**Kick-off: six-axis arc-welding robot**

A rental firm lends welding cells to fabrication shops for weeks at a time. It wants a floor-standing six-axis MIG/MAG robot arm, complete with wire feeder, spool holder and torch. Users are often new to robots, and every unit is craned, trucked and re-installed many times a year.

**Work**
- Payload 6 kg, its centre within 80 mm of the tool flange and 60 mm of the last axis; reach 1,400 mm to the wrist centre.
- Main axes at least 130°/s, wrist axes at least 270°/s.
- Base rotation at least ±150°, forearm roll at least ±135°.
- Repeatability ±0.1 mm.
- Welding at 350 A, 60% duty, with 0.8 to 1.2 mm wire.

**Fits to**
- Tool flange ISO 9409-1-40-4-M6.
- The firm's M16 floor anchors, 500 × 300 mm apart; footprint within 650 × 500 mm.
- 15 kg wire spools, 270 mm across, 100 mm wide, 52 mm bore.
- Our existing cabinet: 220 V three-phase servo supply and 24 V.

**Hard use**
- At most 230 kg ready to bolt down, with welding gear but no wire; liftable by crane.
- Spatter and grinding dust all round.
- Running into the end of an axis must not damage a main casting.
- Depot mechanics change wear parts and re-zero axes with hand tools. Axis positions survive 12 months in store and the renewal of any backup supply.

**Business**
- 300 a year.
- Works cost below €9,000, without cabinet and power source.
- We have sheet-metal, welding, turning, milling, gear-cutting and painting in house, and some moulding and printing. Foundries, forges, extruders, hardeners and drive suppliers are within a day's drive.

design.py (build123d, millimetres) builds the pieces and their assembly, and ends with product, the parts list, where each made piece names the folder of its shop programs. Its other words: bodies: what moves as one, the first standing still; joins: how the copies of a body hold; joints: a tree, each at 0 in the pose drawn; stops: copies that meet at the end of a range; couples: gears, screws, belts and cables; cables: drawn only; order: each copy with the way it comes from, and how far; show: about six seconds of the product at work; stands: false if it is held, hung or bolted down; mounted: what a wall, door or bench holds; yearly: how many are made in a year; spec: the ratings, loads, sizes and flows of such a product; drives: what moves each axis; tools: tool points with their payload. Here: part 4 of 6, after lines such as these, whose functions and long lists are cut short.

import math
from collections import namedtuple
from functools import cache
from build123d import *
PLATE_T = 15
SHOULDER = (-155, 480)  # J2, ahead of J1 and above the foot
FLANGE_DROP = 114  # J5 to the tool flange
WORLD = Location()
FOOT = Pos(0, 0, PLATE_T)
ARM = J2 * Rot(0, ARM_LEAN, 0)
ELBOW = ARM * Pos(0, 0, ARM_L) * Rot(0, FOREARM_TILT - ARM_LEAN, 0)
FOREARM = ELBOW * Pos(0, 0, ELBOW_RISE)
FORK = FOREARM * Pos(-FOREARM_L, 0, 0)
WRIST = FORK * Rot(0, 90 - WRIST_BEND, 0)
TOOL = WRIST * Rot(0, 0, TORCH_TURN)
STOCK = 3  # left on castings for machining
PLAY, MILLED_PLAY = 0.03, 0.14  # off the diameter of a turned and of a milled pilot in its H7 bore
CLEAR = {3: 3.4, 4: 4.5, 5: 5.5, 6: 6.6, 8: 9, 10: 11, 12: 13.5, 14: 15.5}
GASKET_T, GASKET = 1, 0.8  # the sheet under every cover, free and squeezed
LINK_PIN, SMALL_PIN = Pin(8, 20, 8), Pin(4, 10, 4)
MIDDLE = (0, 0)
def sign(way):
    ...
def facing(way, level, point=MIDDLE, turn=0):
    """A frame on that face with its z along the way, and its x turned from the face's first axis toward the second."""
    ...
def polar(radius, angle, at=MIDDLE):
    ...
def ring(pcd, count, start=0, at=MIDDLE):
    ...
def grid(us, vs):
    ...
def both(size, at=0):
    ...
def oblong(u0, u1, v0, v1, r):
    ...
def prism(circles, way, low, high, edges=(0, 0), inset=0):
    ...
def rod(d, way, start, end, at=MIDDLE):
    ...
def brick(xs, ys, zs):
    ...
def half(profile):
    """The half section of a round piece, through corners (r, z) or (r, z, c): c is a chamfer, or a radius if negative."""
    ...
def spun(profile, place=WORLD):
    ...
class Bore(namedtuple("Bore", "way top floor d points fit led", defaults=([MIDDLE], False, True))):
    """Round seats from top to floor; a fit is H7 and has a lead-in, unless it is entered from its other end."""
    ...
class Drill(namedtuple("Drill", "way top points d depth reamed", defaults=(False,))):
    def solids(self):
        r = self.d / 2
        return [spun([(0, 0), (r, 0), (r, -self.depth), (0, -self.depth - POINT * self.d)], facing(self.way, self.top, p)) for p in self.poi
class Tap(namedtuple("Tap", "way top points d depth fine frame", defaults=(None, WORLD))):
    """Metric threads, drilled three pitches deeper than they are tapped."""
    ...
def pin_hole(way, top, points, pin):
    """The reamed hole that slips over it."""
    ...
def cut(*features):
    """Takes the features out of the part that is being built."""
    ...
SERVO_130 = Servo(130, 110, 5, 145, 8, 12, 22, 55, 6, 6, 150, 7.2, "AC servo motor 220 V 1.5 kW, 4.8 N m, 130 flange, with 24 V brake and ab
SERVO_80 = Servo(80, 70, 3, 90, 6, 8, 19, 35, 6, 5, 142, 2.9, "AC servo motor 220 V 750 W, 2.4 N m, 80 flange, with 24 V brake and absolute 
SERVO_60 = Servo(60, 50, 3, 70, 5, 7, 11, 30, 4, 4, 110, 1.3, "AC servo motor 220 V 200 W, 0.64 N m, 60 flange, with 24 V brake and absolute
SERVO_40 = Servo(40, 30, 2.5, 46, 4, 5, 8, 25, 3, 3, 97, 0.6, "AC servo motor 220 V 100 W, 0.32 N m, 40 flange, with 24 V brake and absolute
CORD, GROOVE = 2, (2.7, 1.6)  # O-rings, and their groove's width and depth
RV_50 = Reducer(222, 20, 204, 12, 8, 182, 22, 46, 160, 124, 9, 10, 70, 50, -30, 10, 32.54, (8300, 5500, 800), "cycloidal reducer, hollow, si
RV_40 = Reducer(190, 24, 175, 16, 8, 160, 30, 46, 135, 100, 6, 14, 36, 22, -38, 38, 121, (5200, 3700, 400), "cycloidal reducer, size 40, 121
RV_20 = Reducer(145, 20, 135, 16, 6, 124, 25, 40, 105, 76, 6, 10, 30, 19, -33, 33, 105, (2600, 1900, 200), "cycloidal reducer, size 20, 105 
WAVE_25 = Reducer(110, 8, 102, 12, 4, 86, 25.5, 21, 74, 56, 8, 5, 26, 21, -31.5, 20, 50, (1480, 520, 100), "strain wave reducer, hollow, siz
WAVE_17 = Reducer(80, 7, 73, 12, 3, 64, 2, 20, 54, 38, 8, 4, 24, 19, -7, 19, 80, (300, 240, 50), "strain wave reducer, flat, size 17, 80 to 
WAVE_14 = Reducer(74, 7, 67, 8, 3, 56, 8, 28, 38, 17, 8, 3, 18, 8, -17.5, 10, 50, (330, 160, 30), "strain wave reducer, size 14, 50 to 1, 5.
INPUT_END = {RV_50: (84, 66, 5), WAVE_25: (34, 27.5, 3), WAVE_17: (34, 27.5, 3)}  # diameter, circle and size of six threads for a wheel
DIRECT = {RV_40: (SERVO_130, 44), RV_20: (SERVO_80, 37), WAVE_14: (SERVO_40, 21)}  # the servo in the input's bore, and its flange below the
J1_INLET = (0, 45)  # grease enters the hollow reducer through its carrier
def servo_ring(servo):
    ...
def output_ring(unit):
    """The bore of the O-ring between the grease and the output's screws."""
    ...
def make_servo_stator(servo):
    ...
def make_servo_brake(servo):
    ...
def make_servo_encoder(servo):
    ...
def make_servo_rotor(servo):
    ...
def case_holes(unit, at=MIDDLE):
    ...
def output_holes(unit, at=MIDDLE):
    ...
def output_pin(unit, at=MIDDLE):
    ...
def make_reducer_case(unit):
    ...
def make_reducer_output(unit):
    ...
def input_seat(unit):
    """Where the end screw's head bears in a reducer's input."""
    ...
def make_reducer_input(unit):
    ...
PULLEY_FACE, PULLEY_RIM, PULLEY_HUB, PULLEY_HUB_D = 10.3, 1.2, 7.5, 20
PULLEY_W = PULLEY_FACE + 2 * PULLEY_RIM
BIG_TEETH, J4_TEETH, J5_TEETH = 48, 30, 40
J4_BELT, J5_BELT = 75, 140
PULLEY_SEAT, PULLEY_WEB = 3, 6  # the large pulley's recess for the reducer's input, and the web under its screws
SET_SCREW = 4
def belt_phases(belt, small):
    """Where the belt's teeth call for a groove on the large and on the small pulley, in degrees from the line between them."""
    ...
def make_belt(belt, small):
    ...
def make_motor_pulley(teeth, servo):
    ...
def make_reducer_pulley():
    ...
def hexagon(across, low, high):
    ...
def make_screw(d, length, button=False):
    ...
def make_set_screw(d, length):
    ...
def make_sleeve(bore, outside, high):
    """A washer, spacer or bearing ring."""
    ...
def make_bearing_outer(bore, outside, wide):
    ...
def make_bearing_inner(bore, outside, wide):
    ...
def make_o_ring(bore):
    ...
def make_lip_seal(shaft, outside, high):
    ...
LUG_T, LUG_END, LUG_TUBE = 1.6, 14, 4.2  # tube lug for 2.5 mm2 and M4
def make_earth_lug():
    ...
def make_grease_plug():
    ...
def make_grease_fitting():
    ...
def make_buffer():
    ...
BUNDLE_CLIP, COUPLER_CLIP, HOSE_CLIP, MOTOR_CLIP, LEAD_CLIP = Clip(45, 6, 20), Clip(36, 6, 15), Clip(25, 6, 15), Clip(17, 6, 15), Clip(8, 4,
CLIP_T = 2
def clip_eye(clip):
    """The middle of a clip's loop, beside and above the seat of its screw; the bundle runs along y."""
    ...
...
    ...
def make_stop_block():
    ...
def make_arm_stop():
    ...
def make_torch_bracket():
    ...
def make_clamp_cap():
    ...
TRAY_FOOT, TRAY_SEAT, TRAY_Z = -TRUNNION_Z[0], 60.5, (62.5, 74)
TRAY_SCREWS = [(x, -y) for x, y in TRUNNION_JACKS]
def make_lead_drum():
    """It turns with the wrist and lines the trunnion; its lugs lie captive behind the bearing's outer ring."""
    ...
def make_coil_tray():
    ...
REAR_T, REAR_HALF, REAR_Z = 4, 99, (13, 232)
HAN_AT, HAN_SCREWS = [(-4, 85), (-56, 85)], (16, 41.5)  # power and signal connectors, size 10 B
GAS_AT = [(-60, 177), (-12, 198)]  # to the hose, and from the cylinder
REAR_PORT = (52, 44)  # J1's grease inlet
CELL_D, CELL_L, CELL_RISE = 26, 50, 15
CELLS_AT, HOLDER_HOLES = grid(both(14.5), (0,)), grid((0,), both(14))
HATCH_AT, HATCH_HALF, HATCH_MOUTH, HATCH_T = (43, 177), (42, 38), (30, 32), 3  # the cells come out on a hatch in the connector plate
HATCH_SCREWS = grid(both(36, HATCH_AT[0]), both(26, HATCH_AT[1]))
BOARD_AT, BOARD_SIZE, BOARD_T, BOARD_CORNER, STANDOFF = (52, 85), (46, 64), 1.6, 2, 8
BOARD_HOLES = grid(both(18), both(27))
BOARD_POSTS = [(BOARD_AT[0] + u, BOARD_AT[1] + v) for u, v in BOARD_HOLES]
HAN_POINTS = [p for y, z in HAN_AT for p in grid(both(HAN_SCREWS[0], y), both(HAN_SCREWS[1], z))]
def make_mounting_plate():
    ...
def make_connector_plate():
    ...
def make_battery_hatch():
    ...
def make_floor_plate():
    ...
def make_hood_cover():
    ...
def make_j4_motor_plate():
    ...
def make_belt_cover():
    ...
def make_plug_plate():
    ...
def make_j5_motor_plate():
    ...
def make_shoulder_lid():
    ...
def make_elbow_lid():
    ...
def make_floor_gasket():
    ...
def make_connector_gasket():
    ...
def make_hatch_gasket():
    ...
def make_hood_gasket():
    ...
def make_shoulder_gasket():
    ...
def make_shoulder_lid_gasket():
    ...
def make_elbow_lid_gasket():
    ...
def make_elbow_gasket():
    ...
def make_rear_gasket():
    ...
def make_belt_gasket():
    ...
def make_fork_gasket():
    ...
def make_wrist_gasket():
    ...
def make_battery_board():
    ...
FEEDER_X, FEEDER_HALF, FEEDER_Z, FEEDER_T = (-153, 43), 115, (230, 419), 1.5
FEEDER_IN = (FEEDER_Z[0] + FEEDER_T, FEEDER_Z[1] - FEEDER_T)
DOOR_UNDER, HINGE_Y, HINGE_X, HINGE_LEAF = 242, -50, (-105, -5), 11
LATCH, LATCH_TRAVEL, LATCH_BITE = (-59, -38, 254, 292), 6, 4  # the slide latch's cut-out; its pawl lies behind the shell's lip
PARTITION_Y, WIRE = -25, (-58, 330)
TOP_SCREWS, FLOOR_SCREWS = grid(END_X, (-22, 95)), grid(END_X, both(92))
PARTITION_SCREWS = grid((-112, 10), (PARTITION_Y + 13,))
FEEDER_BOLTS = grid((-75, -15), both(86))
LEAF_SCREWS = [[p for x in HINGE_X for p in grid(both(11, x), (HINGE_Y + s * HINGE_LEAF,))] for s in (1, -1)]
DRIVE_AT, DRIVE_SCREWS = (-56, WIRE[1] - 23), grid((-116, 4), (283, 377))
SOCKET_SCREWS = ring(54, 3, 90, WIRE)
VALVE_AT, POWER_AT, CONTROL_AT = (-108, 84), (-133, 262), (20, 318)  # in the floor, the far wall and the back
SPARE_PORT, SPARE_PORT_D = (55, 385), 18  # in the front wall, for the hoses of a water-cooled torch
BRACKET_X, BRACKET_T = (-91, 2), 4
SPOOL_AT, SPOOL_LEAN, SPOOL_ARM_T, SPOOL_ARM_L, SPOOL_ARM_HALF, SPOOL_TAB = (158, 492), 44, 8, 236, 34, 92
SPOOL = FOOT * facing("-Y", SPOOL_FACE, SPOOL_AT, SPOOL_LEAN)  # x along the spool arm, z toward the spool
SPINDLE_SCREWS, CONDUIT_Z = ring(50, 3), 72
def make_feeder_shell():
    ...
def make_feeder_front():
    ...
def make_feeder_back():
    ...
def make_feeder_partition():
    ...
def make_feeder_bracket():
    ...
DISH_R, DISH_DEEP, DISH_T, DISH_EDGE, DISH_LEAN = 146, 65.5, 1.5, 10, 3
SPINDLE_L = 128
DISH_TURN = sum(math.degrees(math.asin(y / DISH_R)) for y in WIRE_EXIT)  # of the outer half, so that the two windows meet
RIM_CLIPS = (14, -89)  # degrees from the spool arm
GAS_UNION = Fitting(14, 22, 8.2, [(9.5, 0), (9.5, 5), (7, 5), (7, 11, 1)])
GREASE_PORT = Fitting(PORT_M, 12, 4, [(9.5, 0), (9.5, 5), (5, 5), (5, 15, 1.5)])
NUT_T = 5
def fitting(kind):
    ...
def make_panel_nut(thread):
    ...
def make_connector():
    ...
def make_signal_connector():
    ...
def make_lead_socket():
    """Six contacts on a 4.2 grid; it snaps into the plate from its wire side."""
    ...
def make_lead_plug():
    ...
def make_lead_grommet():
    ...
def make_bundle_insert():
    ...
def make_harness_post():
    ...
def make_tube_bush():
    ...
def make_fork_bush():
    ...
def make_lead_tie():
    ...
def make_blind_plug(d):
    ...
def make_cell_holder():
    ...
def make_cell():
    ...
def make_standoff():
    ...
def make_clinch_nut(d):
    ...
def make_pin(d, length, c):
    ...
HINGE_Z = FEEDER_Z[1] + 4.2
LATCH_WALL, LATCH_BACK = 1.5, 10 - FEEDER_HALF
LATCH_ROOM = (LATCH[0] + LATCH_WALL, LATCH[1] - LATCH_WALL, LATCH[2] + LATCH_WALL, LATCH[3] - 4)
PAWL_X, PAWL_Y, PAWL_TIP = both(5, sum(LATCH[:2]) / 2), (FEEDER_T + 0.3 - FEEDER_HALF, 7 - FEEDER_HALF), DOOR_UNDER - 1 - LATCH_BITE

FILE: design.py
def make_latch_housing():
    """Its sloping top lets it swing into the door, pawl first."""
    side = [(LATCH_BACK - 0.5, LATCH[2], 0.5), (LATCH_BACK - 0.5, LATCH[3] - 3, 0.5), (-FEEDER_HALF - 1, LATCH[3] - 0.5, 0.5), (-FEEDER_HALF - 1, LATCH[2], 0.5)]
    with BuildPart() as housing:
        add(prism(oblong(*LATCH, 2), "Y", -FEEDER_HALF, LATCH_BACK + 1, inset=0.02) & prism(side, "X", LATCH[0] - 1, LATCH[1] + 1))
        add(prism(oblong(*LATCH, 3), "Y", -FEEDER_HALF - LATCH_WALL, -FEEDER_HALF, inset=-1))
        add([prism([(x, FEEDER_T + 0.7 - FEEDER_HALF, 0.6), (x - s * 0.7, 6 - FEEDER_HALF, 0.6)], "Z", LATCH[2] + 8, LATCH[3] - 8) for x, s in zip(LATCH, (-1, 1))])  # barbs
        add(prism(oblong(*LATCH_ROOM, 1), "Y", -FEEDER_HALF - 2, LATCH_BACK - LATCH_WALL), mode=Mode.SUBTRACT)
        add(brick((PAWL_X[0] - 0.1, PAWL_X[1] + 0.1), (PAWL_Y[0] - 0.1, PAWL_Y[1] + 0.1), (LATCH[2] - 1, LATCH_ROOM[2] + 1)), mode=Mode.SUBTRACT)
    return housing.part


def make_latch_slider():
    cup = (LATCH_ROOM[0] + 0.1, LATCH_ROOM[1] - 0.1, LATCH_ROOM[2], LATCH_ROOM[3] - LATCH_TRAVEL)
    with BuildPart() as slider:
        add(brick(PAWL_X, PAWL_Y, (PAWL_TIP, cup[2] + 1)))
        chamfer(slider.edges().filter_by(Axis.X).group_by(Axis.Z)[0].sort_by(Axis.Y)[-1], 4.5)  # rides over the lip as the door shuts
        add(prism(oblong(*cup, 1.2), "Y", -FEEDER_HALF - 1, LATCH_BACK - LATCH_WALL - 0.1))
        add(prism(oblong(*cup, 3), "Y", -FEEDER_HALF - 2, PAWL_Y[1], inset=LATCH_WALL), mode=Mode.SUBTRACT)  # for a finger
    return slider.part


# Four-roll wire drive for 0.8 to 1.2 mm wire
ROLL_D, DRIVE_FACE, DRIVE_BACK, DRIVE_MOTOR_D = 30, PARTITION_Y - 18, PARTITION_Y - 12, 54
ROLLS = grid(both(25, DRIVE_AT[0]), both(ROLL_D / 2 + 0.05, WIRE[1]))
DRIVE_TAPS = Tap("+Y", PARTITION_Y, DRIVE_SCREWS, 5, 10)
FEED_PINION_D = 22


def make_drive_base():
    """The drive is at the welding voltage; this moulding alone meets the partition and its screws."""
    with BuildPart() as base:
        add([prism(oblong(*both(68, DRIVE_AT[0]), *both(55, WIRE[1]), 8), "Y", DRIVE_BACK, PARTITION_Y), rod(DRIVE_MOTOR_D + 7, "Y", PARTITION_Y, PARTITION_Y + 12, DRIVE_AT)])
        add(rod(DRIVE_MOTOR_D, "Y", DRIVE_BACK, PARTITION_Y + 12, DRIVE_AT), mode=Mode.SUBTRACT)
        cut(DRIVE_TAPS)
    return base.part


def make_wire_drive():
    x, z, wire = DRIVE_AT[0], WIRE[1], (WIRE[0], WIRE[1])
    with BuildPart() as drive:
        add(prism(oblong(x - 66, x + 66, z - 38, z + 38, 8), "Y", DRIVE_FACE, DRIVE_BACK))
        add(spun([(0, 0), (DRIVE_MOTOR_D / 2, 0), (DRIVE_MOTOR_D / 2, 130, 3), (0, 130)], facing("+Y", DRIVE_BACK, DRIVE_AT)))  # gearbox and motor
        add([spun([(0, 0), (5, 0), (5, 23.2), (9, 23.2), (9, 30, 2), (0, 30)], facing("-Y", DRIVE_FACE, p)) for p in ROLLS])  # axles and their caps
        for s in (1, -1):
            add(brick((x + s * 46, x + s * 66), (WIRE[0] - 9, DRIVE_FACE), both(9, z)))
            add(rod(6, "X", x + s * 35, x + s * 68, wire))  # wire guide
            add(prism([(x + s * 8, z + 39, 6), (x + s * 60, z + 38, 5)], "Y", WIRE[0] - 6, DRIVE_FACE))  # pressure arm
            add([rod(6, "Z", z, z + 50, (x + s * 57, WIRE[0] + 4)), rod(18, "Z", z + 46, z + 74, (x + s * 57, WIRE[0] + 4))])  # its spring and knob
        add([brick(both(5, x), (WIRE[0] - 5, DRIVE_FACE), both(5, z)), rod(6, "X", x - 14, x + 14, wire)])
        add([rod(2, "X", x - 70, x + 70, wire), rod(10.1, "Y", DRIVE_FACE, PARTITION_Y, DRIVE_AT)], mode=Mode.SUBTRACT)
    return drive.part


@cache
def make_feed_roll():
    r, groove = ROLL_D / 2, DRIVE_FACE - WIRE[0]
    return turned_piece([(5.03, 0.1), (r, 0.1, 0.5), (r, 8, 0.5), (r - 3, 8), (r - 3, 9), (r, 9), (r, groove - 0.6), (r - 0.7, groove), (r, groove + 0.6), (r, 23, 0.8), (5.03, 23)])


def make_feed_pinion():
    return turned_piece([(0, -17.9), (5, -17.9), (5, 0.1), (FEED_PINION_D / 2, 0.1), (FEED_PINION_D / 2, 8, 0.5), (0, 8)])


def make_torch_socket():
    return turned_piece([(1.5, -29), (7, -29), (7, -16), (15.5, -16), (15.5, -6), (12, -6), (12, 4), (16.5, 4), (16.5, 18, 1), (1.5, 18)], [Drill("+X", 15.5, [(0, -11)], 3, 15)])  # with its gas inlet


def make_socket_flange():
    return turned_piece([(12, -6), (15.8, -6), (15.8, 0), (33, 0), (33, 4, 1), (12, 4)], [Drill("+Z", 4, ring(54, 3, -90), CLEAR[3], 4)])


GUARD_PITCH, GUARD_COILS, GUARD_FROM = 9, 10, 44  # the ribbed bend guard of the torch cable
GUARD_END = GUARD_FROM + GUARD_PITCH * GUARD_COILS


def make_torch_plug():
    ribs = [(r, GUARD_FROM + GUARD_PITCH * k + z) for k in range(GUARD_COILS) for r, z in ((17, 1), (19.5, 3), (19.5, 6), (17, 8))]
    with BuildPart() as plug:
        revolve(half([(16.5, 7), (23, 7, 1), (23, 26, 2), (19, 26), (19, GUARD_FROM), *ribs, (17, GUARD_END), (16, GUARD_END), (16, 60), (1.5, 60), (1.5, 18), (16.5, 18)]), Axis.Z)
        add([rod(4, "Z", 6, 27, p) for p in ring(48, 12)], mode=Mode.SUBTRACT)
    return plug.part


# ---------------------------------------------------------------- bought torch, 350 A, air-cooled, and its mount
TORCH_CABLE_D, TORCH_TOP, NECK_TOP, NECK_D, NECK_BEND, NECK_R = 32, -207, -385, 17, 35, 50
NOZZLE_L = 62
NECK_KNEE = polar(NECK_R, 180 + NECK_BEND, (TORCH_AT[1] + NECK_R, NECK_TOP))
NECK_RUN = -NECK_KNEE[0] / math.sin(math.radians(NECK_BEND))  # brings the wire's tip onto J6
TORCH_TIP = Pos(0, *NECK_KNEE) * Rot(NECK_BEND, 0, 0) * Pos(0, 0, -NECK_RUN)
TORCH = TOOL * Pos(*TORCH_AT)
INSULATOR_SEAT = -FLANGE_DROP - 8
INSULATOR_TAPS, SENSOR_TAPS = Tap("-Z", SENSOR_Z[0], SENSOR_SCREWS, 4, 11), Tap("-Z", SENSOR_Z[1], SENSOR_NOSE, 5, 9)


def make_insulator():
    r = (TOOL_RECESS - PLAY) / 2
    return turned_piece([(0, SENSOR_Z[0]), (SENSOR_R, SENSOR_Z[0], 0.5), (SENSOR_R, -FLANGE_DROP, 1), (r, -FLANGE_DROP), (r, 5 - FLANGE_DROP, 0.5), (0, 5 - FLANGE_DROP)],
                        [Bore("-Z", SENSOR_Z[0], INSULATOR_SEAT, 11, TOOL_SCREWS), Drill("-Z", INSULATOR_SEAT, TOOL_SCREWS, CLEAR[6], 8), Drill("+Z", -FLANGE_DROP, TOOL_DOWEL, 6.05, 7), INSULATOR_TAPS,
                         Bore("-Z", SENSOR_Z[0], SENSOR_Z[0] + SENSOR_PILOT[1] + 0.5, SENSOR_PILOT[0], fit=True), pin_hole("-Z", SENSOR_Z[0], SENSOR_PINS[0], SMALL_PIN)])


def make_shock_sensor():
    top, end = SENSOR_Z
    bellows = [(r, z) for k in range(3) for r, z in ((21, end + 12 + 8 * k), (24, end + 16 + 8 * k))]
    r, high = (SENSOR_PILOT[0] - PLAY) / 2, SENSOR_PILOT[1]
    with BuildPart() as sensor:
        revolve(half([(0, end - high), (r, end - high, 0.5), (r, end), (22, end, 1), (22, end + 10), *bellows, (24.5, end + 36), (24.5, top - 7), (SENSOR_R, top - 7, 1), (SENSOR_R, top, 0.5),
                      (r, top), (r, top + high, 0.5), (0, top + high)]), Axis.Z)
        add(prism([(*SENSOR_PINS[0][0], SMALL_PIN.d / 2)], "Z", top, top + SMALL_PIN.proud, (0, 0.4)))  # it comes with its own dowel
        cut(Drill("-Z", top - 7, SENSOR_SCREWS, CLEAR[4], 7), SENSOR_TAPS, pin_hole("-Z", end, SENSOR_PINS[1], SMALL_PIN))
    return sensor.part


def make_torch_sleeve():
    return turned_piece([(2, TORCH_TOP), (19, TORCH_TOP, 2), (19, TORCH_TOP + 25), (TORCH_CABLE_D / 2 + 0.5, TORCH_TOP + 50), (2, TORCH_TOP + 50)])


def make_torch_body():
    with BuildPart() as body:
        revolve(half([(2, -292), (TORCH_D / 2, -292), (TORCH_D / 2, TORCH_TOP), (2, TORCH_TOP)]), Axis.Z)
        add(hexagon(32, CLAMP_Z[1], TORCH_TOP - 2) - rod(20, "Z", -300, 0))  # seats on the bracket
        add(prism([(0, z, SMALL_PIN.d / 2) for z in both(3, TORCH_KEY[0][1])], "Y", TORCH_D / 2 - SMALL_PIN.proud - 0.5, TORCH_D), mode=Mode.SUBTRACT)  # keyway
    return body.part


def make_torch_head():
    with BuildPart() as head:
        revolve(half([(2, -348), (12, -348), (12, -330), (16, -330, 1.5), (16, -292, 1.5), (2, -292)]), Axis.Z)
        add(prism([(-25, -338, 5), (25, -338, 5), (14, -300, 5), (-14, -300, 5)], "Y", 6, 14))  # the neck's locking yoke
    return head.part


def make_neck_nut():
    with BuildPart() as nut:
        revolve(half([(2, NECK_TOP), (12, NECK_TOP, 1), (12, -348), (2, -348)]), Axis.Z)
        add(hexagon(28, NECK_TOP + 4, -356) - rod(20, "Z", -400, 0))
    return nut.part


def make_torch_neck():
    start, knee, end = Vector(0, TORCH_AT[1], NECK_TOP), Vector(0, *NECK_KNEE), (TORCH_TIP * Pos(0, 0, NOZZLE_L)).position
    with BuildPart() as neck_tube:
        with BuildLine():
            TangentArc(start, knee, tangent=(0, 0, -1))
            Line(knee, end)
        with BuildSketch(Plane(start)):
            Circle(NECK_D / 2)
            Circle(2, mode=Mode.SUBTRACT)
        sweep()
    return neck_tube.part


def make_gas_nozzle():
    return turned_piece([(7.5, 0), (8.5, 0), (11, 18), (11, NOZZLE_L, 1), (8, NOZZLE_L), (8, NOZZLE_L - 12), (9.5, NOZZLE_L - 12), (9.5, 18)])


def make_gas_diffuser():
    with BuildPart() as diffuser:
        revolve(half([(2, 28), (5.5, 28), (5.5, NOZZLE_L - 14), (8, NOZZLE_L - 12), (8, NOZZLE_L), (2, NOZZLE_L)]), Axis.Z)
        add([rod(2, way, -7, 7, (0, 40)) for way in "XY"], mode=Mode.SUBTRACT)
    return diffuser.part


def make_contact_tip():
    return turned_piece([(0.65, 1), (2.5, 1), (4, 8), (4, 28), (0.65, 28)])


# ---------------------------------------------------------------- where the pieces stand
def over(joint):
    """The place of a cover on its squeezed gasket."""
    return joint * Pos(0, 0, GASKET)


FLOOR_JOINT, BOX_JOINT, HOOD_JOINT = FOOT * facing("-Z", FLOOR_SEAT), FOOT * facing("+X", BOX_END), FOOT * HOOD
CAP2_JOINT, CAP3_JOINT, REAR_JOINT = FOOT * facing("-Y", CAP2_SEAT, SHOULDER), ELBOW * facing("-Y", CAP3_SEAT), ELBOW * facing("+X", ELBOW_REAR)
FORK_JOINTS, WRIST_JOINT = [FORK * facing("-Y", -FORK_RIM), FORK * facing("+Y", FORK_RIM)], WRIST * Pos(0, 0, WRIST_Z[1])
LID_JOINTS = [ARM * facing("+Y", ARM_BACK, hub.at) for hub in (SHOULDER_HUB, ELBOW_HUB)]
REAR, CAP2, CAP3, REAR_COVER = map(over, (BOX_JOINT, CAP2_JOINT, CAP3_JOINT, REAR_JOINT))
FORK_COVERS, LIDS = ([over(joint) for joint in joints] for joints in (FORK_JOINTS, LID_JOINTS))
REAR_X = BOX_END + GASKET
HATCH_JOINT, BELT_JOINT = REAR * Pos(0, 0, REAR_T), ELBOW * facing("+Y", ELBOW_FACE, BELT_AT)
HOLDER = FOOT * facing("-X", REAR_X + REAR_T + GASKET, HATCH_AT, 90)
BOARD = FOOT * facing("-X", REAR_X - STANDOFF, BOARD_AT, 180)
ARM_STOPS = [frame * facing("+Y", BARREL_END, polar(*stop, at), stop.angle) for frame, stop, at in ((FOOT, J2_STOP, SHOULDER), (ELBOW, J3_STOP, MIDDLE))]
STOP = FOOT * facing("-X", STOP_X[1], MIDDLE, 180)
J1_UNIT = FOOT * facing("-Z", J1_SEAT)
J1_INPUT = J1_UNIT * Rot(0, 0, 180 / WHEEL_TEETH)
J1_SERVO = FOOT * facing("-Z", J1_MOTOR, J1_MOTOR_AT, 180)
J2_UNIT, J2_OUTPUT = FOOT * facing("+Y", J2_SEAT, SHOULDER), ARM * facing("+Y", J2_SEAT)
J2_SERVO = FOOT * facing("+Y", J2_MOTOR, SHOULDER, J2_CLOCK)
J3_UNIT, J3_OUTPUT = ELBOW * facing("+Y", J3_SEAT), ARM * facing("+Y", J3_SEAT, ELBOW_HUB.at)
J3_SERVO = ELBOW * facing("+Y", J3_MOTOR)
J4_UNIT = FOREARM * facing("-X", NOSE_X)
J4_PHASE, J5_PHASE = belt_phases(J4_BELT, J4_TEETH), belt_phases(J5_BELT, J5_TEETH)
J4_INPUT = FOREARM * facing("-X", NOSE_X, MIDDLE, J4_BELT_ANGLE + J4_PHASE[0])
J4_PLATE = ELBOW * facing("+X", J4_PLATE_X)
J4_SERVO, J4_ROTOR = (ELBOW * facing("-X", J4_PLATE_X + J4_PLATE_T, J4_MOTOR_AT, turn) for turn in (90, J4_BELT_ANGLE + J4_PHASE[1]))
J4_DRIVER = J4_ROTOR * Pos(0, 0, J4_PLATE_X + J4_PLATE_T - J4_BELT_X - PULLEY_W / 2 - PULLEY_HUB)
TUBE = J4_UNIT * Pos(0, 0, HUB_L)
J5_UNIT, J5_OUTPUT, J5_INPUT = FORK * facing("-Y", J5_SEAT), WRIST * facing("-Y", J5_SEAT), FORK * facing("-Y", J5_SEAT, MIDDLE, J5_PHASE[0])
J5_BELT_Y = J5_SEAT - WAVE_17.back - PULLEY_SEAT + PULLEY_W / 2
J5_SERVO, J5_ROTOR = (FORK * facing("+Y", FORK_FLOOR, J5_MOTOR_AT, turn) for turn in (0, J5_PHASE[1]))
J5_DRIVER = J5_ROTOR * Pos(0, 0, J5_BELT_Y - FORK_FLOOR - PULLEY_W / 2 - PULLEY_HUB)
J4_PULLEY, J5_PULLEY = J4_INPUT * facing("-Z", WAVE_25.back + PULLEY_SEAT), J5_INPUT * facing("-Z", WAVE_17.back + PULLEY_SEAT)
J6_UNIT, J6_OUTPUT = WRIST * facing("-Z", J6_SEAT), TOOL * facing("-Z", J6_SEAT)
J6_SERVO = WRIST * facing("-Z", J6_MOTOR, MIDDLE, -90)
J2_INPUT, J3_INPUT, J6_INPUT = (servo * Pos(0, 0, DIRECT[unit][1]) for servo, unit in ((J2_SERVO, RV_40), (J3_SERVO, RV_20), (J6_SERVO, WAVE_14)))
BEARING = FORK * facing("-Y", WRIST_BEARING_Y)
HINGES = [ELBOW * Pos(x, HINGE_Y, HINGE_Z) for x in HINGE_X]
SOCKET = ELBOW * facing("-X", FEEDER_X[0], WIRE)
VALVE = ELBOW * facing("+Z", FEEDER_IN[0], VALVE_AT, 180)
POWER_PORT = ELBOW * facing("+Y", FEEDER_HALF, POWER_AT)
CONDUIT_TAB = SPOOL * facing("+X", SPOOL_ARM_L, (0, CONDUIT_Z))
SPINDLE = SPOOL * Pos(0, 0, SPOOL_ARM_T + DISH_T)
KNOB = SPINDLE * Pos(0, 0, SPINDLE_L + DISH_T)
DISHES = [SPOOL * Pos(0, 0, SPOOL_ARM_T), KNOB * Rot(0, 0, DISH_TURN) * Rot(180, 0, 0)]
EARTH_LUGS = [FOOT * facing("-Z", DECK_UNDER, BASE_EARTH, BASE_EARTH_TURN), ARM * facing("+Y", ARM_FLOOR, ARM_EARTH, 180)]


def seats(frame, way, level, points=(MIDDLE,)):
    return [frame * facing(way, level, p) for p in points]


def feeder_port(point):
    return ELBOW * facing("+X", FEEDER_X[1], point)


def behind(place, t):
    """The nut of a fitting that stands on a panel of that thickness."""
    return place * Pos(0, 0, -t - NUT_T)


def in_groove(frame, top):
    return frame * Pos(0, 0, top - GROOVE[1] / 2)


def pilot_ring(frame):
    return frame * Pos(0, 0, -4 - GROOVE[0] / 2)


def motor_seats(frame, servo):
    return seats(frame, "-Z", -servo.ft, ring(servo.pcd, 4, 45))


def dowels(host, frame, way, level, points):
    return [(host, place) for place in seats(frame, way, level, points)]


def output_dowel(joint, frame, unit):
    return dowels(f"{joint} reducer output-1", frame, "+Z", unit.rise, output_pin(unit)[0])


def dowel(pin):
    return Pos(0, 0, pin.proud - pin.length) * make_pin(pin.d, pin.length, pin.d / 10)


def eye(place, clip):
    """A frame in the middle of a clip's loop, with y along the bundle."""
    reach, high = clip_eye(clip)
    return place * Pos(reach, 0, high)


DOWELS = {  # the copy into which each is pressed, and its place there
    "Link pin": [*dowels("Mounting plate-1", WORLD, "+Z", PLATE_T, FOOT_PINS), *dowels("Stop block-1", STOP, "-Z", 0, [STOP_PIN]),
                 *dowels("Arm stop-1", ARM_STOPS[0], "-Z", 0, [ARM_STOP_PIN]), *dowels("Arm stop-2", ARM_STOPS[1], "-Z", 0, [ARM_STOP_PIN]),
                 *output_dowel("J1", J1_UNIT, RV_50), *output_dowel("J2", J2_OUTPUT, RV_40), *output_dowel("J3", J3_OUTPUT, RV_20)],
    "Small pin": [*output_dowel("J4", J4_UNIT, WAVE_25), *output_dowel("J5", J5_OUTPUT, WAVE_17), *output_dowel("J6", J6_OUTPUT, WAVE_14),
                  *dowels("J4 hub-1", J4_UNIT, "+Z", HUB_L, ROOT_PIN), *dowels("Fork-1", FORK, "+X", FORK_ROOT, NECK_PIN),
                  *dowels("Torch bracket-1", TOOL, "+Z", CLAMP_Z[1], SENSOR_PINS[1]), *dowels("Torch bracket-1", TOOL, "-Y", TORCH_AT[1] + TORCH_D / 2, TORCH_KEY)],
}
J2_WASHER, J3_WASHER = (15, 28, 2.5), (10.5, 20, 2)
# Grease passes right through each cycloidal reducer, from its output to its motor's side; hoses lead the buried ends to the outside. J1 in, J1 out, J2 in, J3 in:
GREASE_FITTINGS = [FOOT * facing("-Z", DECK_UNDER, J1_INLET), FOOT * facing("+Z", J1_MOTOR, J1_OUTLET), *seats(ARM, "+Y", ARM_FLOOR, map(hub_inlet, (SHOULDER_HUB, ELBOW_HUB)))]
GREASE_PORTS = [REAR * Pos(*REAR_PORT, REAR_T), FOOT * facing("+Y", TURRET_FACE, J1_PORT), *(lid * Pos(*LID_PORT, ARM_LID_T) for lid in LIDS)]
GREASE_PLUGS = [FOOT * facing("+Z", J2_OUTLET_SEAT, J2_OUTLET), ELBOW * facing("+X", J3_OUTLET_SEAT, J3_OUTLET)]  # J2 out, J3 out
GLANDS = [FOOT * facing("+Y", TURRET_FACE, TURRET_ENTRY), *(lid * facing("+Z", ARM_LID_T, MIDDLE, 90) for lid in LIDS), ELBOW * facing("+Y", ELBOW_FACE, ELBOW_ENTRY)]
TUBE_BUSHES = [FOOT * facing("-Z", DECK_UNDER - TUBE_FLANGE_T), FOOT * facing("+Z", TUBE_TOP)]
FORK_BUSH = FORK * facing("+X", FORK_ROOT + FORK_SPIGOT[1])
BASE_CLIP, COUPLER_SEAT = FOOT * facing("-Z", CLIP_POST_Z, CLIP_POST, CLIP_ANGLE + 180), FOOT * facing("+Y", HOOD_HALF, COUPLER_AT, 90)
BUNDLE = eye(BASE_CLIP, BUNDLE_CLIP) * facing("+Y", 0, MIDDLE, 90)
TURRET_CLIP, ARM_CLIP_SEATS = FOOT * facing("+Z", J1_MOTOR + HARNESS_POST_L, HARNESS_POST, 90), seats(ARM, "+Y", ARM_CLIP_SEAT, ARM_CLIPS)
CHEEK_CLIP, TRAY_PLACE, DRUM_PLACE = FORK * facing("-Y", FORK_CLIP_SEAT, FORK_CLIP, -90), FORK * facing("-Y", 0), WRIST * facing("-Y", 0)
PLUG_PANEL = ELBOW * facing("+X", PLUG_PLATE_X)
LEAD_PLUGS, GROMMET = seats(PLUG_PANEL, "+Z", 0, PLUGS_AT), PLUG_PANEL * Pos(*J4_AT)
COUPLER = eye(COUPLER_SEAT, COUPLER_CLIP) * facing("+Y", 0)
RIM_CLIP_SEATS = [SPOOL * facing("+Z", SPOOL_ARM_T + DISH_DEEP, MIDDLE, angle) for angle in RIM_CLIPS]
JACK = ELBOW * facing("+Y", J4_MOTOR_AT[0] + J4_PLATE_HALF + JACK_L, J4_JACK)
LEAD_GLAND = REAR_COVER * Pos(*REAR_GLAND, REAR_GLAND_SEAT)
FEED_ROLLS = seats(ELBOW, "-Y", DRIVE_FACE, ROLLS)
UNIONS = seats(REAR, "+Z", REAR_T, GAS_AT)
CELLS = seats(HOLDER, "+Y", 0, [(u, CELL_RISE) for u, _ in CELLS_AT])
BUFFERS = [*(STOP * facing(way, sign(way) * STOP_NOSE, STOP_BUFFER) for way in ("+X", "-X")),
           *(stop * facing(way, sign(way) * ARM_STOP_NOSE, (0, ARM_BUFFER_Z)) for stop in ARM_STOPS for way in ("+Y", "-Y")),
           *(FORK * place for place in J5_STOPS)]
SET_SCREWS = [pulley * facing("+Y", servo.shaft / 2 + 5, (0, PULLEY_HUB / 2)) for pulley, servo in ((J4_DRIVER, SERVO_60), (J5_DRIVER, SERVO_40))]
J2_WASHERS, J3_WASHERS = (seats(ARM, "+Y", ARM_FLOOR, output_holes(hub.unit, hub.at)) for hub in (SHOULDER_HUB, ELBOW_HUB))
ROOF_NUTS = seats(ELBOW, "-Z", FEEDER_IN[1] - FEEDER_T, TOP_SCREWS + PARTITION_SCREWS)
FLOOR_NUTS = seats(ELBOW, "+Z", FEEDER_IN[0] + FEEDER_T, FLOOR_SCREWS + PARTITION_SCREWS)
HINGE_NUTS = seats(ELBOW, "-Z", FEEDER_IN[1], LEAF_SCREWS[0] + LEAF_SCREWS[1])
SOCKET_NUTS = seats(ELBOW, "+X", FEEDER_X[0] + FEEDER_T, SOCKET_SCREWS)
PANEL_NUTS = [*(behind(place, REAR_T) for place in UNIONS), behind(CONDUIT_TAB, SPOOL_ARM_T), *(behind(place, FEEDER_T) for place in (feeder_port(WIRE), feeder_port(CONTROL_AT), VALVE)),
              behind(GREASE_PORTS[0], REAR_T)]

# Screws are set in thread locker, which also seals the threads that reach grease; class 12.9 where they hold a reducer.
# For each: the body that carries them, size, length, seats, and whether the head is a button
Screws = namedtuple("Screws", "body d length seats button", defaults=(False,))
SCREWS = {
    "Foot bolt": Screws("base", 12, 35, seats(FOOT, "+Z", FOOT_SEAT, FOOT_BOLTS)),
    "Connector plate screw": Screws("base", 5, 12, seats(REAR, "+Z", REAR_T, BOX_SCREWS), True),
    "Connector screw": Screws("base", 4, 10, seats(REAR, "+Z", REAR_T + 5, HAN_POINTS)),
    "Holder screw": Screws("base", 3, 5, seats(HOLDER, "+Z", 2, HOLDER_HOLES), True),
    "Hatch screw": Screws("base", 4, 8, seats(over(HATCH_JOINT), "+Z", HATCH_T, HATCH_SCREWS), True),
    "Board screw": Screws("base", 3, 6, seats(BOARD, "+Z", BOARD_T, BOARD_HOLES), True),
    "Stop screw": Screws("base", 10, 25, seats(STOP, "+Z", STOP_SEAT, STOP_SCREWS)),
    "Floor screw": Screws("base", 5, 10, seats(over(FLOOR_JOINT), "+Z", FLOOR_T, BASE_FLOOR_SCREWS), True),
    "Base clip screw": Screws("base", 6, 12, seats(BASE_CLIP, "+Z", CLIP_T)),
    "J1 output screw": Screws("base", 10, 35, seats(FOOT, "-Z", DECK_UNDER, J1_OUT_SCREWS)),
    "J1 tube screw": Screws("base", 5, 12, seats(FOOT, "-Z", DECK_UNDER - TUBE_FLANGE_T, TUBE_SCREWS)),

    "Base earth screw": Screws("base", 4, 8, seats(EARTH_LUGS[0], "+Z", LUG_T)),
    "J1 case screw": Screws("turret", 8, 35, seats(J1_UNIT, "+Z", RV_50.ft, case_holes(RV_50))),
    "Wheel screw": Screws("J1 wheel", WHEEL_SCREW, 16, seats(J1_INPUT, "-Z", WHEEL_WEB, ring(WHEEL_PCD, 6))),
    "Pinion screw": Screws("J1 rotor", 6, 16, seats(J1_SERVO, "+Z", PINION_Z[1] + END_WASHER[2])),
    "J1 motor screw": Screws("turret", 8, 20, motor_seats(J1_SERVO, SERVO_130)),
    "J2 case screw": Screws("turret", 8, 40, seats(J2_UNIT, "+Z", RV_40.ft, case_holes(RV_40))),
    "J2 stop screw": Screws("turret", 12, 50, seats(ARM_STOPS[0], "+Z", ARM_STOP_T, ARM_STOP_SCREWS)),
    "Turret clip screw": Screws("turret", 6, 10, [place * Pos(0, 0, CLIP_T) for place in (TURRET_CLIP, COUPLER_SEAT)]),
    "Turret gland screw": Screws("turret", 5, 20, seats(GLANDS[0], "+Z", ENTRY_T, entry_screws())),
    "J2 motor screw": Screws("turret", 8, 20, motor_seats(J2_SERVO, SERVO_130)),
    "J2 shaft screw": Screws("J2 rotor", 6, 30, seats(J2_INPUT, "+Z", input_seat(RV_40))),
    "J2 output screw": Screws("lower arm", 14, 40, [place * Pos(0, 0, J2_WASHER[2]) for place in J2_WASHERS]),
    "Arm earth screw": Screws("lower arm", 4, 8, seats(EARTH_LUGS[1], "+Z", LUG_T)),
    "Hood screw": Screws("turret", 4, 10, seats(over(HOOD_JOINT), "+Z", HOOD_LID_T, HOOD_SCREWS), True),
    "Shoulder cap screw": Screws("turret", 5, 16, seats(CAP2, "+Z", SHOULDER_CAP.foot, CAP2_SCREWS)),
    "Earth screw": Screws("turret", 6, 10, seats(FOOT, "-Y", REAR_LUG_FACE + 1, [EARTH_AT])),
    "Lid screw": Screws("lower arm", 5, 16, [s for lid, hub in zip(LIDS, (SHOULDER_HUB, ELBOW_HUB)) for s in seats(lid, "+Z", ARM_LID_T, lid_screws(hub._replace(at=MIDDLE)))], True),
    "Lid gland screw": Screws("lower arm", 5, 20, [s for gland in GLANDS[1:3] for s in seats(gland, "+Z", ENTRY_T, entry_screws())]),
    "Arm clip screw": Screws("lower arm", 6, 12, [place * Pos(0, 0, CLIP_T) for place in ARM_CLIP_SEATS]),
    "J3 case screw": Screws("elbow", 6, 35, seats(J3_UNIT, "+Z", RV_20.ft, case_holes(RV_20))),
    "J3 stop screw": Screws("elbow", 12, 50, seats(ARM_STOPS[1], "+Z", ARM_STOP_T, ARM_STOP_SCREWS)),
    "Elbow gland screw": Screws("elbow", 5, 20, seats(GLANDS[3], "+Z", ENTRY_T, entry_screws())),
    "J3 motor screw": Screws("elbow", 6, 16, motor_seats(J3_SERVO, SERVO_80)),
    "J3 shaft screw": Screws("J3 rotor", 5, 40, seats(J3_INPUT, "+Z", input_seat(RV_20))),
    "J3 output screw": Screws("lower arm", 10, 35, [place * Pos(0, 0, J3_WASHER[2]) for place in J3_WASHERS]),
    "Elbow cap screw": Screws("elbow", 4, 16, seats(CAP3, "+Z", ELBOW_CAP.foot, CAP3_SCREWS)),
    "Rear cover screw": Screws("elbow", 4, 16, seats(REAR_COVER, "+Z", REAR_CAP.foot, REAR_SCREWS)),
    "Plug plate screw": Screws("elbow", 5, 10, seats(PLUG_PANEL, "+Z", PLUG_PLATE_T, PLUG_LUGS)),
    "Belt cover screw": Screws("elbow", 4, 10, seats(over(BELT_JOINT), "+Z", BELT_LID_T, BELT_SCREWS), True),
    "J4 case screw": Screws("elbow", 4, 18, seats(J4_UNIT, "+Z", WAVE_25.ft, case_holes(WAVE_25))),
    "J4 pulley screw": Screws("J4 input", 3, 10, seats(J4_PULLEY, "+Z", PULLEY_SEAT + PULLEY_WEB, ring(INPUT_END[WAVE_25][1], 6))),
    "J4 motor screw": Screws("elbow", 5, 12, motor_seats(J4_SERVO, SERVO_60)),
    "J4 plate screw": Screws("elbow", 6, 16, seats(J4_PLATE, "+Z", J4_PLATE_T, J4_LUGS)),
    "J4 output screw": Screws("forearm", 5, 25, seats(J4_UNIT, "+Z", HUB_L + HUB_SPIGOT[1], output_holes(WAVE_25))),
    "Forearm screw": Screws("forearm", 5, 20, seats(TUBE, "+Z", ROOT_T, ROOT_SCREWS)),
    "Fork screw": Screws("forearm", 4, 16, seats(TUBE, "-Z", TUBE_L - NECK_T, NECK_SCREWS)),
    "J5 case screw": Screws("forearm", 3, 14, seats(FORK, "+Y", J5_SEAT, case_holes(WAVE_17))),
    "J5 pulley screw": Screws("J5 input", 3, 10, seats(J5_PULLEY, "+Z", PULLEY_SEAT + PULLEY_WEB, ring(INPUT_END[WAVE_17][1], 6))),
    "J5 motor screw": Screws("forearm", 4, 10, motor_seats(J5_SERVO, SERVO_40)),
    "J5 plate screw": Screws("forearm", 4, 12, seats(FORK, "+Y", FORK_FLOOR + J5_PLATE_T, J5_PLATE_SCREWS)),
    "J5 output screw": Screws("wrist", 4, 18, seats(WRIST, "-Y", WRIST_INNER, output_holes(WAVE_17))),
    "Trunnion screw": Screws("forearm", 4, 12, seats(FORK, "-Y", TRUNNION_Z[0], TRUNNION_SCREWS)),
    "Tray screw": Screws("forearm", 4, 8, seats(TRAY_PLACE, "+Z", TRAY_SEAT, TRAY_SCREWS), True),
    "Fork clip screw": Screws("forearm", 4, 8, seats(CHEEK_CLIP, "+Z", CLIP_T)),
    "Fork cover screw": Screws("forearm", 3, 12, [s for cover in FORK_COVERS for s in seats(cover, "+Z", FORK_CAP.foot, FORK_SCREWS)]),
    "J6 motor screw": Screws("wrist", 4, 12, motor_seats(J6_SERVO, SERVO_40)),
    "J6 shaft screw": Screws("J6 rotor", 3, 12, seats(J6_INPUT, "+Z", input_seat(WAVE_14))),
    "Nose screw": Screws("wrist", 3, 45, seats(WRIST, "-Z", NOSE_SEAT, case_holes(WAVE_14))),
    "Wrist cap screw": Screws("wrist", 3, 12, seats(over(WRIST), "+Z", WRIST_CAP_SEAT, WRIST_CAP_SCREWS)),
    "J6 output screw": Screws("tool", 3, 14, seats(TOOL, "-Z", TOOL_SEAT, output_holes(WAVE_14))),
    "Insulator screw": Screws("tool", 6, 16, seats(TOOL, "-Z", INSULATOR_SEAT, TOOL_SCREWS)),
    "Sensor screw": Screws("tool", 4, 16, seats(TOOL, "-Z", SENSOR_Z[0] - 7, SENSOR_SCREWS)),
    "Torch bracket screw": Screws("tool", 5, 20, seats(TOOL, "-Z", BRACKET_SEAT, SENSOR_NOSE)),
    "Clamp screw": Screws("tool", 5, 25, seats(TOOL, "-Y", CLAMP_SEAT, CLAMP_SCREWS)),
    "Feeder bracket screw": Screws("elbow", 6, 16, seats(ELBOW, "+Z", ELBOW_TOP + BRACKET_T, BRACKET_SCREWS)),
    "Feeder bolt": Screws("elbow", 6, 10, seats(ELBOW, "-Z", FEEDER_Z[0] - BRACKET_T, FEEDER_BOLTS)),
    "Feeder roof screw": Screws("elbow", 3, 6, seats(ELBOW, "+Z", FEEDER_Z[1], TOP_SCREWS + PARTITION_SCREWS), True),
    "Feeder floor screw": Screws("elbow", 3, 6, seats(ELBOW, "-Z", FEEDER_Z[0], FLOOR_SCREWS + PARTITION_SCREWS), True),
    "Hinge screw": Screws("elbow", 3, 6, seats(ELBOW, "+Z", FEEDER_Z[1] + 2, LEAF_SCREWS[0]), True),
    "Door screw": Screws("door", 3, 6, seats(ELBOW, "+Z", FEEDER_Z[1] + 2, LEAF_SCREWS[1]), True),
    "Wire drive screw": Screws("elbow", 5, 10, seats(ELBOW, "+Y", PARTITION_Y + FEEDER_T, DRIVE_SCREWS)),
    "Torch socket screw": Screws("elbow", 3, 8, seats(ELBOW, "-X", FEEDER_X[0] - 4, SOCKET_SCREWS), True),
    "Spool arm screw": Screws("turret", 8, 20, seats(FOOT, "-Y", SPOOL_FACE - SPOOL_ARM_T, SPOOL_SCREWS)),
    "Spindle screw": Screws("turret", 6, 16, seats(SPOOL, "-Z", 0, SPINDLE_SCREWS)),
}


def screws(name):
    kind = SCREWS[name]
    return [seat * make_screw(kind.d, kind.length, kind.button) for seat in kind.seats]


if __name__ == "__main__":
    assembly = Compound(children=[
        WORLD * make_mounting_plate(),  # Mounting plate-1
        FOOT * make_base(),  # Base-1
        REAR * make_connector_plate(),  # Connector plate-1
        REAR * Pos(*HAN_AT[0], REAR_T) * make_connector(),  # Connector-1
        REAR * Pos(*HAN_AT[1], REAR_T) * make_signal_connector(),  # Signal connector-1
        over(FLOOR_JOINT) * make_floor_plate(),  # Floor plate-1
        FLOOR_JOINT * make_floor_gasket(),  # Floor gasket-1
        BOX_JOINT * make_connector_gasket(),  # Connector gasket-1
        HOOD_JOINT * make_hood_gasket(),  # Hood gasket-1
        CAP2_JOINT * make_shoulder_gasket(),  # Shoulder gasket-1
        LID_JOINTS[0] * make_shoulder_lid_gasket(),  # Shoulder lid gasket-1
        LID_JOINTS[1] * make_elbow_lid_gasket(),  # Elbow lid gasket-1
        CAP3_JOINT * make_elbow_gasket(),  # Elbow gasket-1
        REAR_JOINT * make_rear_gasket(),  # Rear gasket-1
        *[place * make_fork_gasket() for place in FORK_JOINTS],  # Fork gasket
        WRIST_JOINT * make_wrist_gasket(),  # Wrist gasket-1
        *[place * make_blind_plug(DECK_HOLES.d) for place in seats(FOOT, "+Z", WELL_FLOOR, DECK_HOLES.points)],  # Deck plug
        *[place * dowel(LINK_PIN) for _, place in DOWELS["Link pin"]],  # Link pin
        *[place * dowel(SMALL_PIN) for _, place in DOWELS["Small pin"]],  # Small pin
        *[place * fitting(GAS_UNION) for place in UNIONS],  # Gas union
        *[place * make_panel_nut(GAS_UNION.thread) for place in PANEL_NUTS],  # Panel nut
        *[place * make_cell() for place in CELLS],  # Cell
        HOLDER * make_cell_holder(),  # Cell holder-1
        HATCH_JOINT * make_hatch_gasket(),  # Hatch gasket-1
        over(HATCH_JOINT) * make_battery_hatch(),  # Battery hatch-1
        *[place * make_standoff() for place in seats(FOOT, "-X", REAR_X, BOARD_POSTS)],  # Standoff
        BOARD * make_battery_board(),  # Battery board-1
        STOP * make_stop_block(),  # Stop block-1
        *[place * make_arm_stop() for place in ARM_STOPS],  # Arm stop
        *[place * make_buffer() for place in BUFFERS],  # Buffer
        FOOT * make_j1_cable_tube(),  # J1 cable tube-1
        *[place * make_tube_bush() for place in TUBE_BUSHES],  # Tube bush
        BASE_CLIP * make_clip(BUNDLE_CLIP),  # Bundle clip-1
        BUNDLE * make_bundle_insert(),  # Bundle insert-1
        COUPLER_SEAT * make_clip(COUPLER_CLIP),  # Coupler clip-1
        FOOT * Pos(*HARNESS_POST, J1_MOTOR) * make_harness_post(),  # Harness post-1
        TURRET_CLIP * make_clip(MOTOR_CLIP),  # Motor clip-1
        *[place * make_clip(HOSE_CLIP) for place in ARM_CLIP_SEATS],  # Hose clip
        FORK_BUSH * make_fork_bush(),  # Fork bush-1
        CHEEK_CLIP * make_clip(LEAD_CLIP),  # Lead clip-1
        TRAY_PLACE * make_coil_tray(),  # Coil tray-1
        DRUM_PLACE * make_lead_drum(),  # Lead drum-1
        WRIST * make_lead_tie(),  # Lead tie-1
        in_groove(FOOT, DECK_UNDER + GROOVE[1]) * make_o_ring(TUBE_D),  # J1 tube ring-1
        *[place * make_earth_lug() for place in EARTH_LUGS],  # Earth lug
        J1_UNIT * make_reducer_case(RV_50),  # J1 reducer case-1
        J1_UNIT * make_reducer_output(RV_50),  # J1 reducer output-1
        J1_INPUT * make_reducer_input(RV_50),  # J1 reducer input-1
        pilot_ring(J1_UNIT) * make_o_ring(RV_50.pilot - 3),  # J1 case ring-1
        in_groove(J1_UNIT, RV_50.rise) * make_o_ring(output_ring(RV_50)),  # J1 output ring-1
        J1_INPUT * make_centre_wheel(),  # Centre wheel-1
        FOOT * make_turret(),  # Turret-1
        FOOT * Pos(0, 0, J1_SEAL_Z) * make_lip_seal(*J1_SEAL),  # J1 seal-1
        *[place * make_grease_plug() for place in GREASE_PLUGS],  # Grease plug
        *[place * make_grease_fitting() for place in GREASE_FITTINGS],  # Grease fitting
        *[place * fitting(GREASE_PORT) for place in GREASE_PORTS],  # Grease port
        *[place * make_servo_stator(SERVO_130) for place in (J1_SERVO, J2_SERVO)],  # Servo 130 stator
        *[place * make_servo_brake(SERVO_130) for place in (J1_SERVO, J2_SERVO)],  # Servo 130 brake
        *[place * make_servo_encoder(SERVO_130) for place in (J1_SERVO, J2_SERVO)],  # Servo 130 encoder
        *[place * make_servo_rotor(SERVO_130) for place in (J1_SERVO, J2_SERVO)],  # Servo 130 rotor
        *[in_groove(place, 0) * make_o_ring(servo_ring(SERVO_130)) for place in (J1_SERVO, J2_SERVO)],  # Servo 130 ring
        J1_SERVO * make_pinion(),  # Pinion-1
        J1_SERVO * Pos(0, 0, PINION_Z[1]) * make_sleeve(*END_WASHER),  # Pinion washer-1
        over(HOOD_JOINT) * make_hood_cover(),  # Hood cover-1
        J2_UNIT * make_reducer_case(RV_40),  # J2 reducer case-1
        J2_OUTPUT * make_reducer_output(RV_40),  # J2 reducer output-1
        J2_INPUT * make_reducer_input(RV_40),  # J2 reducer input-1
        pilot_ring(J2_UNIT) * make_o_ring(RV_40.pilot - 3),  # J2 case ring-1
        in_groove(J2_OUTPUT, RV_40.rise) * make_o_ring(output_ring(RV_40)),  # J2 output ring-1
        CAP2 * make_shoulder_cap(),  # Shoulder cap-1
        ARM * make_lower_arm(),  # Lower arm-1
        *[place * make_sleeve(*J2_WASHER) for place in J2_WASHERS],  # J2 output washer
        *[place * make_sleeve(*J3_WASHER) for place in J3_WASHERS],  # J3 output washer
        LIDS[0] * make_shoulder_lid(),  # Shoulder lid-1
        LIDS[1] * make_elbow_lid(),  # Elbow lid-1
        *[place * make_trunk_gland() for place in GLANDS],  # Trunk gland
        ELBOW * make_elbow_housing(),  # Elbow housing-1
        J3_UNIT * make_reducer_case(RV_20),  # J3 reducer case-1
        J3_OUTPUT * make_reducer_output(RV_20),  # J3 reducer output-1
        J3_INPUT * make_reducer_input(RV_20),  # J3 reducer input-1
        pilot_ring(J3_UNIT) * make_o_ring(RV_20.pilot - 3),  # J3 case ring-1
        in_groove(J3_OUTPUT, RV_20.rise) * make_o_ring(output_ring(RV_20)),  # J3 output ring-1
        J3_SERVO * make_servo_stator(SERVO_80),  # Servo 80 stator-1
        J3_SERVO * make_servo_brake(SERVO_80),  # Servo 80 brake-1
        J3_SERVO * make_servo_encoder(SERVO_80),  # Servo 80 encoder-1
        J3_SERVO * make_servo_rotor(SERVO_80),  # Servo 80 rotor-1
        in_groove(J3_SERVO, 0) * make_o_ring(servo_ring(SERVO_80)),  # Servo 80 ring-1
        CAP3 * make_elbow_cap(),  # Elbow cap-1
        PLUG_PANEL * make_plug_plate(),  # Plug plate-1
        *[place * make_lead_socket() for place in LEAD_PLUGS],  # Lead socket
        *[place * make_lead_plug() for place in LEAD_PLUGS],  # Lead plug
        GROMMET * make_lead_grommet(),  # Lead grommet-1
        REAR_COVER * make_rear_cover(),  # Rear cover-1
        LEAD_GLAND * make_gland(REAR_GLAND_M, LEAD_D),  # Lead gland-1
        J4_UNIT * make_reducer_case(WAVE_25),  # J4 reducer case-1
        J4_UNIT * make_reducer_output(WAVE_25),  # J4 reducer output-1
        J4_INPUT * make_reducer_input(WAVE_25),  # J4 reducer input-1
        *[place * make_reducer_pulley() for place in (J4_PULLEY, J5_PULLEY)],  # Reducer pulley
        J4_PLATE * make_j4_motor_plate(),  # J4 motor plate-1
        J4_SERVO * make_servo_stator(SERVO_60),  # Servo 60 stator-1
        J4_SERVO * make_servo_brake(SERVO_60),  # Servo 60 brake-1
        J4_SERVO * make_servo_encoder(SERVO_60),  # Servo 60 encoder-1
        J4_ROTOR * make_servo_rotor(SERVO_60),  # Servo 60 rotor-1
        J4_DRIVER * make_motor_pulley(J4_TEETH, SERVO_60),  # J4 motor pulley-1
        *[place * make_set_screw(SET_SCREW, 5) for place in SET_SCREWS],  # Set screw
        ELBOW * facing("+X", J4_BELT_X, J4_AT, J4_BELT_ANGLE) * make_belt(J4_BELT, J4_TEETH),  # J4 belt-1
        JACK * make_set_screw(6, JACK_L),  # Jack screw-1
        BELT_JOINT * make_belt_gasket(),  # Belt gasket-1
        over(BELT_JOINT) * make_belt_cover(),  # Belt cover-1
        J4_UNIT * make_j4_hub(),  # J4 hub-1
        J4_UNIT * make_j4_cable_tube(),  # J4 cable tube-1
        TUBE * make_forearm_tube(),  # Forearm tube-1
        FORK * make_fork(),  # Fork-1
        *[place * make_fork_cover() for place in FORK_COVERS],  # Fork cover
        J5_UNIT * make_reducer_case(WAVE_17),  # J5 reducer case-1
        J5_OUTPUT * make_reducer_output(WAVE_17),  # J5 reducer output-1
        J5_INPUT * make_reducer_input(WAVE_17),  # J5 reducer input-1
        FORK * facing("-Y", FORK_FLOOR + J5_PLATE_T) * make_j5_motor_plate(),  # J5 motor plate-1
        *[place * make_servo_stator(SERVO_40) for place in (J5_SERVO, J6_SERVO)],  # Servo 40 stator
        *[place * make_servo_brake(SERVO_40) for place in (J5_SERVO, J6_SERVO)],  # Servo 40 brake
        *[place * make_servo_encoder(SERVO_40) for place in (J5_SERVO, J6_SERVO)],  # Servo 40 encoder
        *[place * make_servo_rotor(SERVO_40) for place in (J5_ROTOR, J6_SERVO)],  # Servo 40 rotor
        J5_DRIVER * make_motor_pulley(J5_TEETH, SERVO_40),  # J5 motor pulley-1
        FORK * facing("-Y", J5_BELT_Y) * make_belt(J5_BELT, J5_TEETH),  # J5 belt-1
        FORK * facing("+Y", 0) * make_trunnion(),  # Trunnion-1
        FORK * facing("-Y", -FORK_FLOOR - STOCK, (J5_ZERO, 0)) * make_blind_plug(J5_ZERO_D),  # Zero plug-1
        BEARING * make_bearing_inner(*WRIST_BEARING),  # Wrist bearing inner-1

        BEARING * make_bearing_outer(*WRIST_BEARING),  # Wrist bearing outer-1
        WRIST * make_wrist_body(),  # Wrist body-1
        over(WRIST) * make_wrist_cap(),  # Wrist cap-1
        WRIST * make_j6_motor_flange(),  # J6 motor flange-1
        J6_UNIT * make_reducer_case(WAVE_14),  # J6 reducer case-1
        J6_OUTPUT * make_reducer_output(WAVE_14),  # J6 reducer output-1
        J6_INPUT * make_reducer_input(WAVE_14),  # J6 reducer input-1
        WRIST * make_wrist_nose(),  # Wrist nose-1
        WRIST * facing("-Z", J6_SEAL_Z) * make_lip_seal(*J6_SEAL),  # J6 seal-1
        TOOL * make_tool_flange(),  # Tool flange-1
        TOOL * Pos(*TOOL_DOWEL[0], -FLANGE_DROP - 6) * make_pin(6, 12, 0.6),  # Dowel-1
        TOOL * make_insulator(),  # Insulator-1
        TOOL * make_shock_sensor(),  # Shock sensor-1
        TOOL * make_torch_bracket(),  # Torch bracket-1
        TOOL * make_clamp_cap(),  # Clamp cap-1
        TORCH * make_torch_sleeve(),  # Torch sleeve-1
        TORCH * make_torch_body(),  # Torch body-1
        TORCH * make_torch_head(),  # Torch head-1
        TORCH * make_neck_nut(),  # Neck nut-1
        TOOL * make_torch_neck(),  # Torch neck-1
        TOOL * TORCH_TIP * make_gas_diffuser(),  # Gas diffuser-1
        TOOL * TORCH_TIP * make_contact_tip(),  # Contact tip-1
        TOOL * TORCH_TIP * make_gas_nozzle(),  # Gas nozzle-1
        ELBOW * make_feeder_bracket(),  # Feeder bracket-1
        ELBOW * make_feeder_shell(),  # Feeder shell-1
        *[place * make_clinch_nut(6) for place in seats(ELBOW, "+Z", FEEDER_IN[0], FEEDER_BOLTS)],  # Clinch nut
        *[place * make_clinch_nut(3) for place in ROOF_NUTS],  # Roof nut
        *[place * make_clinch_nut(3) for place in FLOOR_NUTS],  # Floor nut
        *[place * make_clinch_nut(3) for place in HINGE_NUTS],  # Hinge nut
        *[place * make_clinch_nut(3) for place in SOCKET_NUTS],  # Socket nut
        ELBOW * make_feeder_front(),  # Feeder front-1
        ELBOW * facing("-X", FEEDER_X[0], SPARE_PORT) * make_blind_plug(SPARE_PORT_D),  # Feeder plug-1
        ELBOW * make_feeder_back(),  # Feeder back-1
        ELBOW * make_feeder_partition(),  # Feeder partition-1
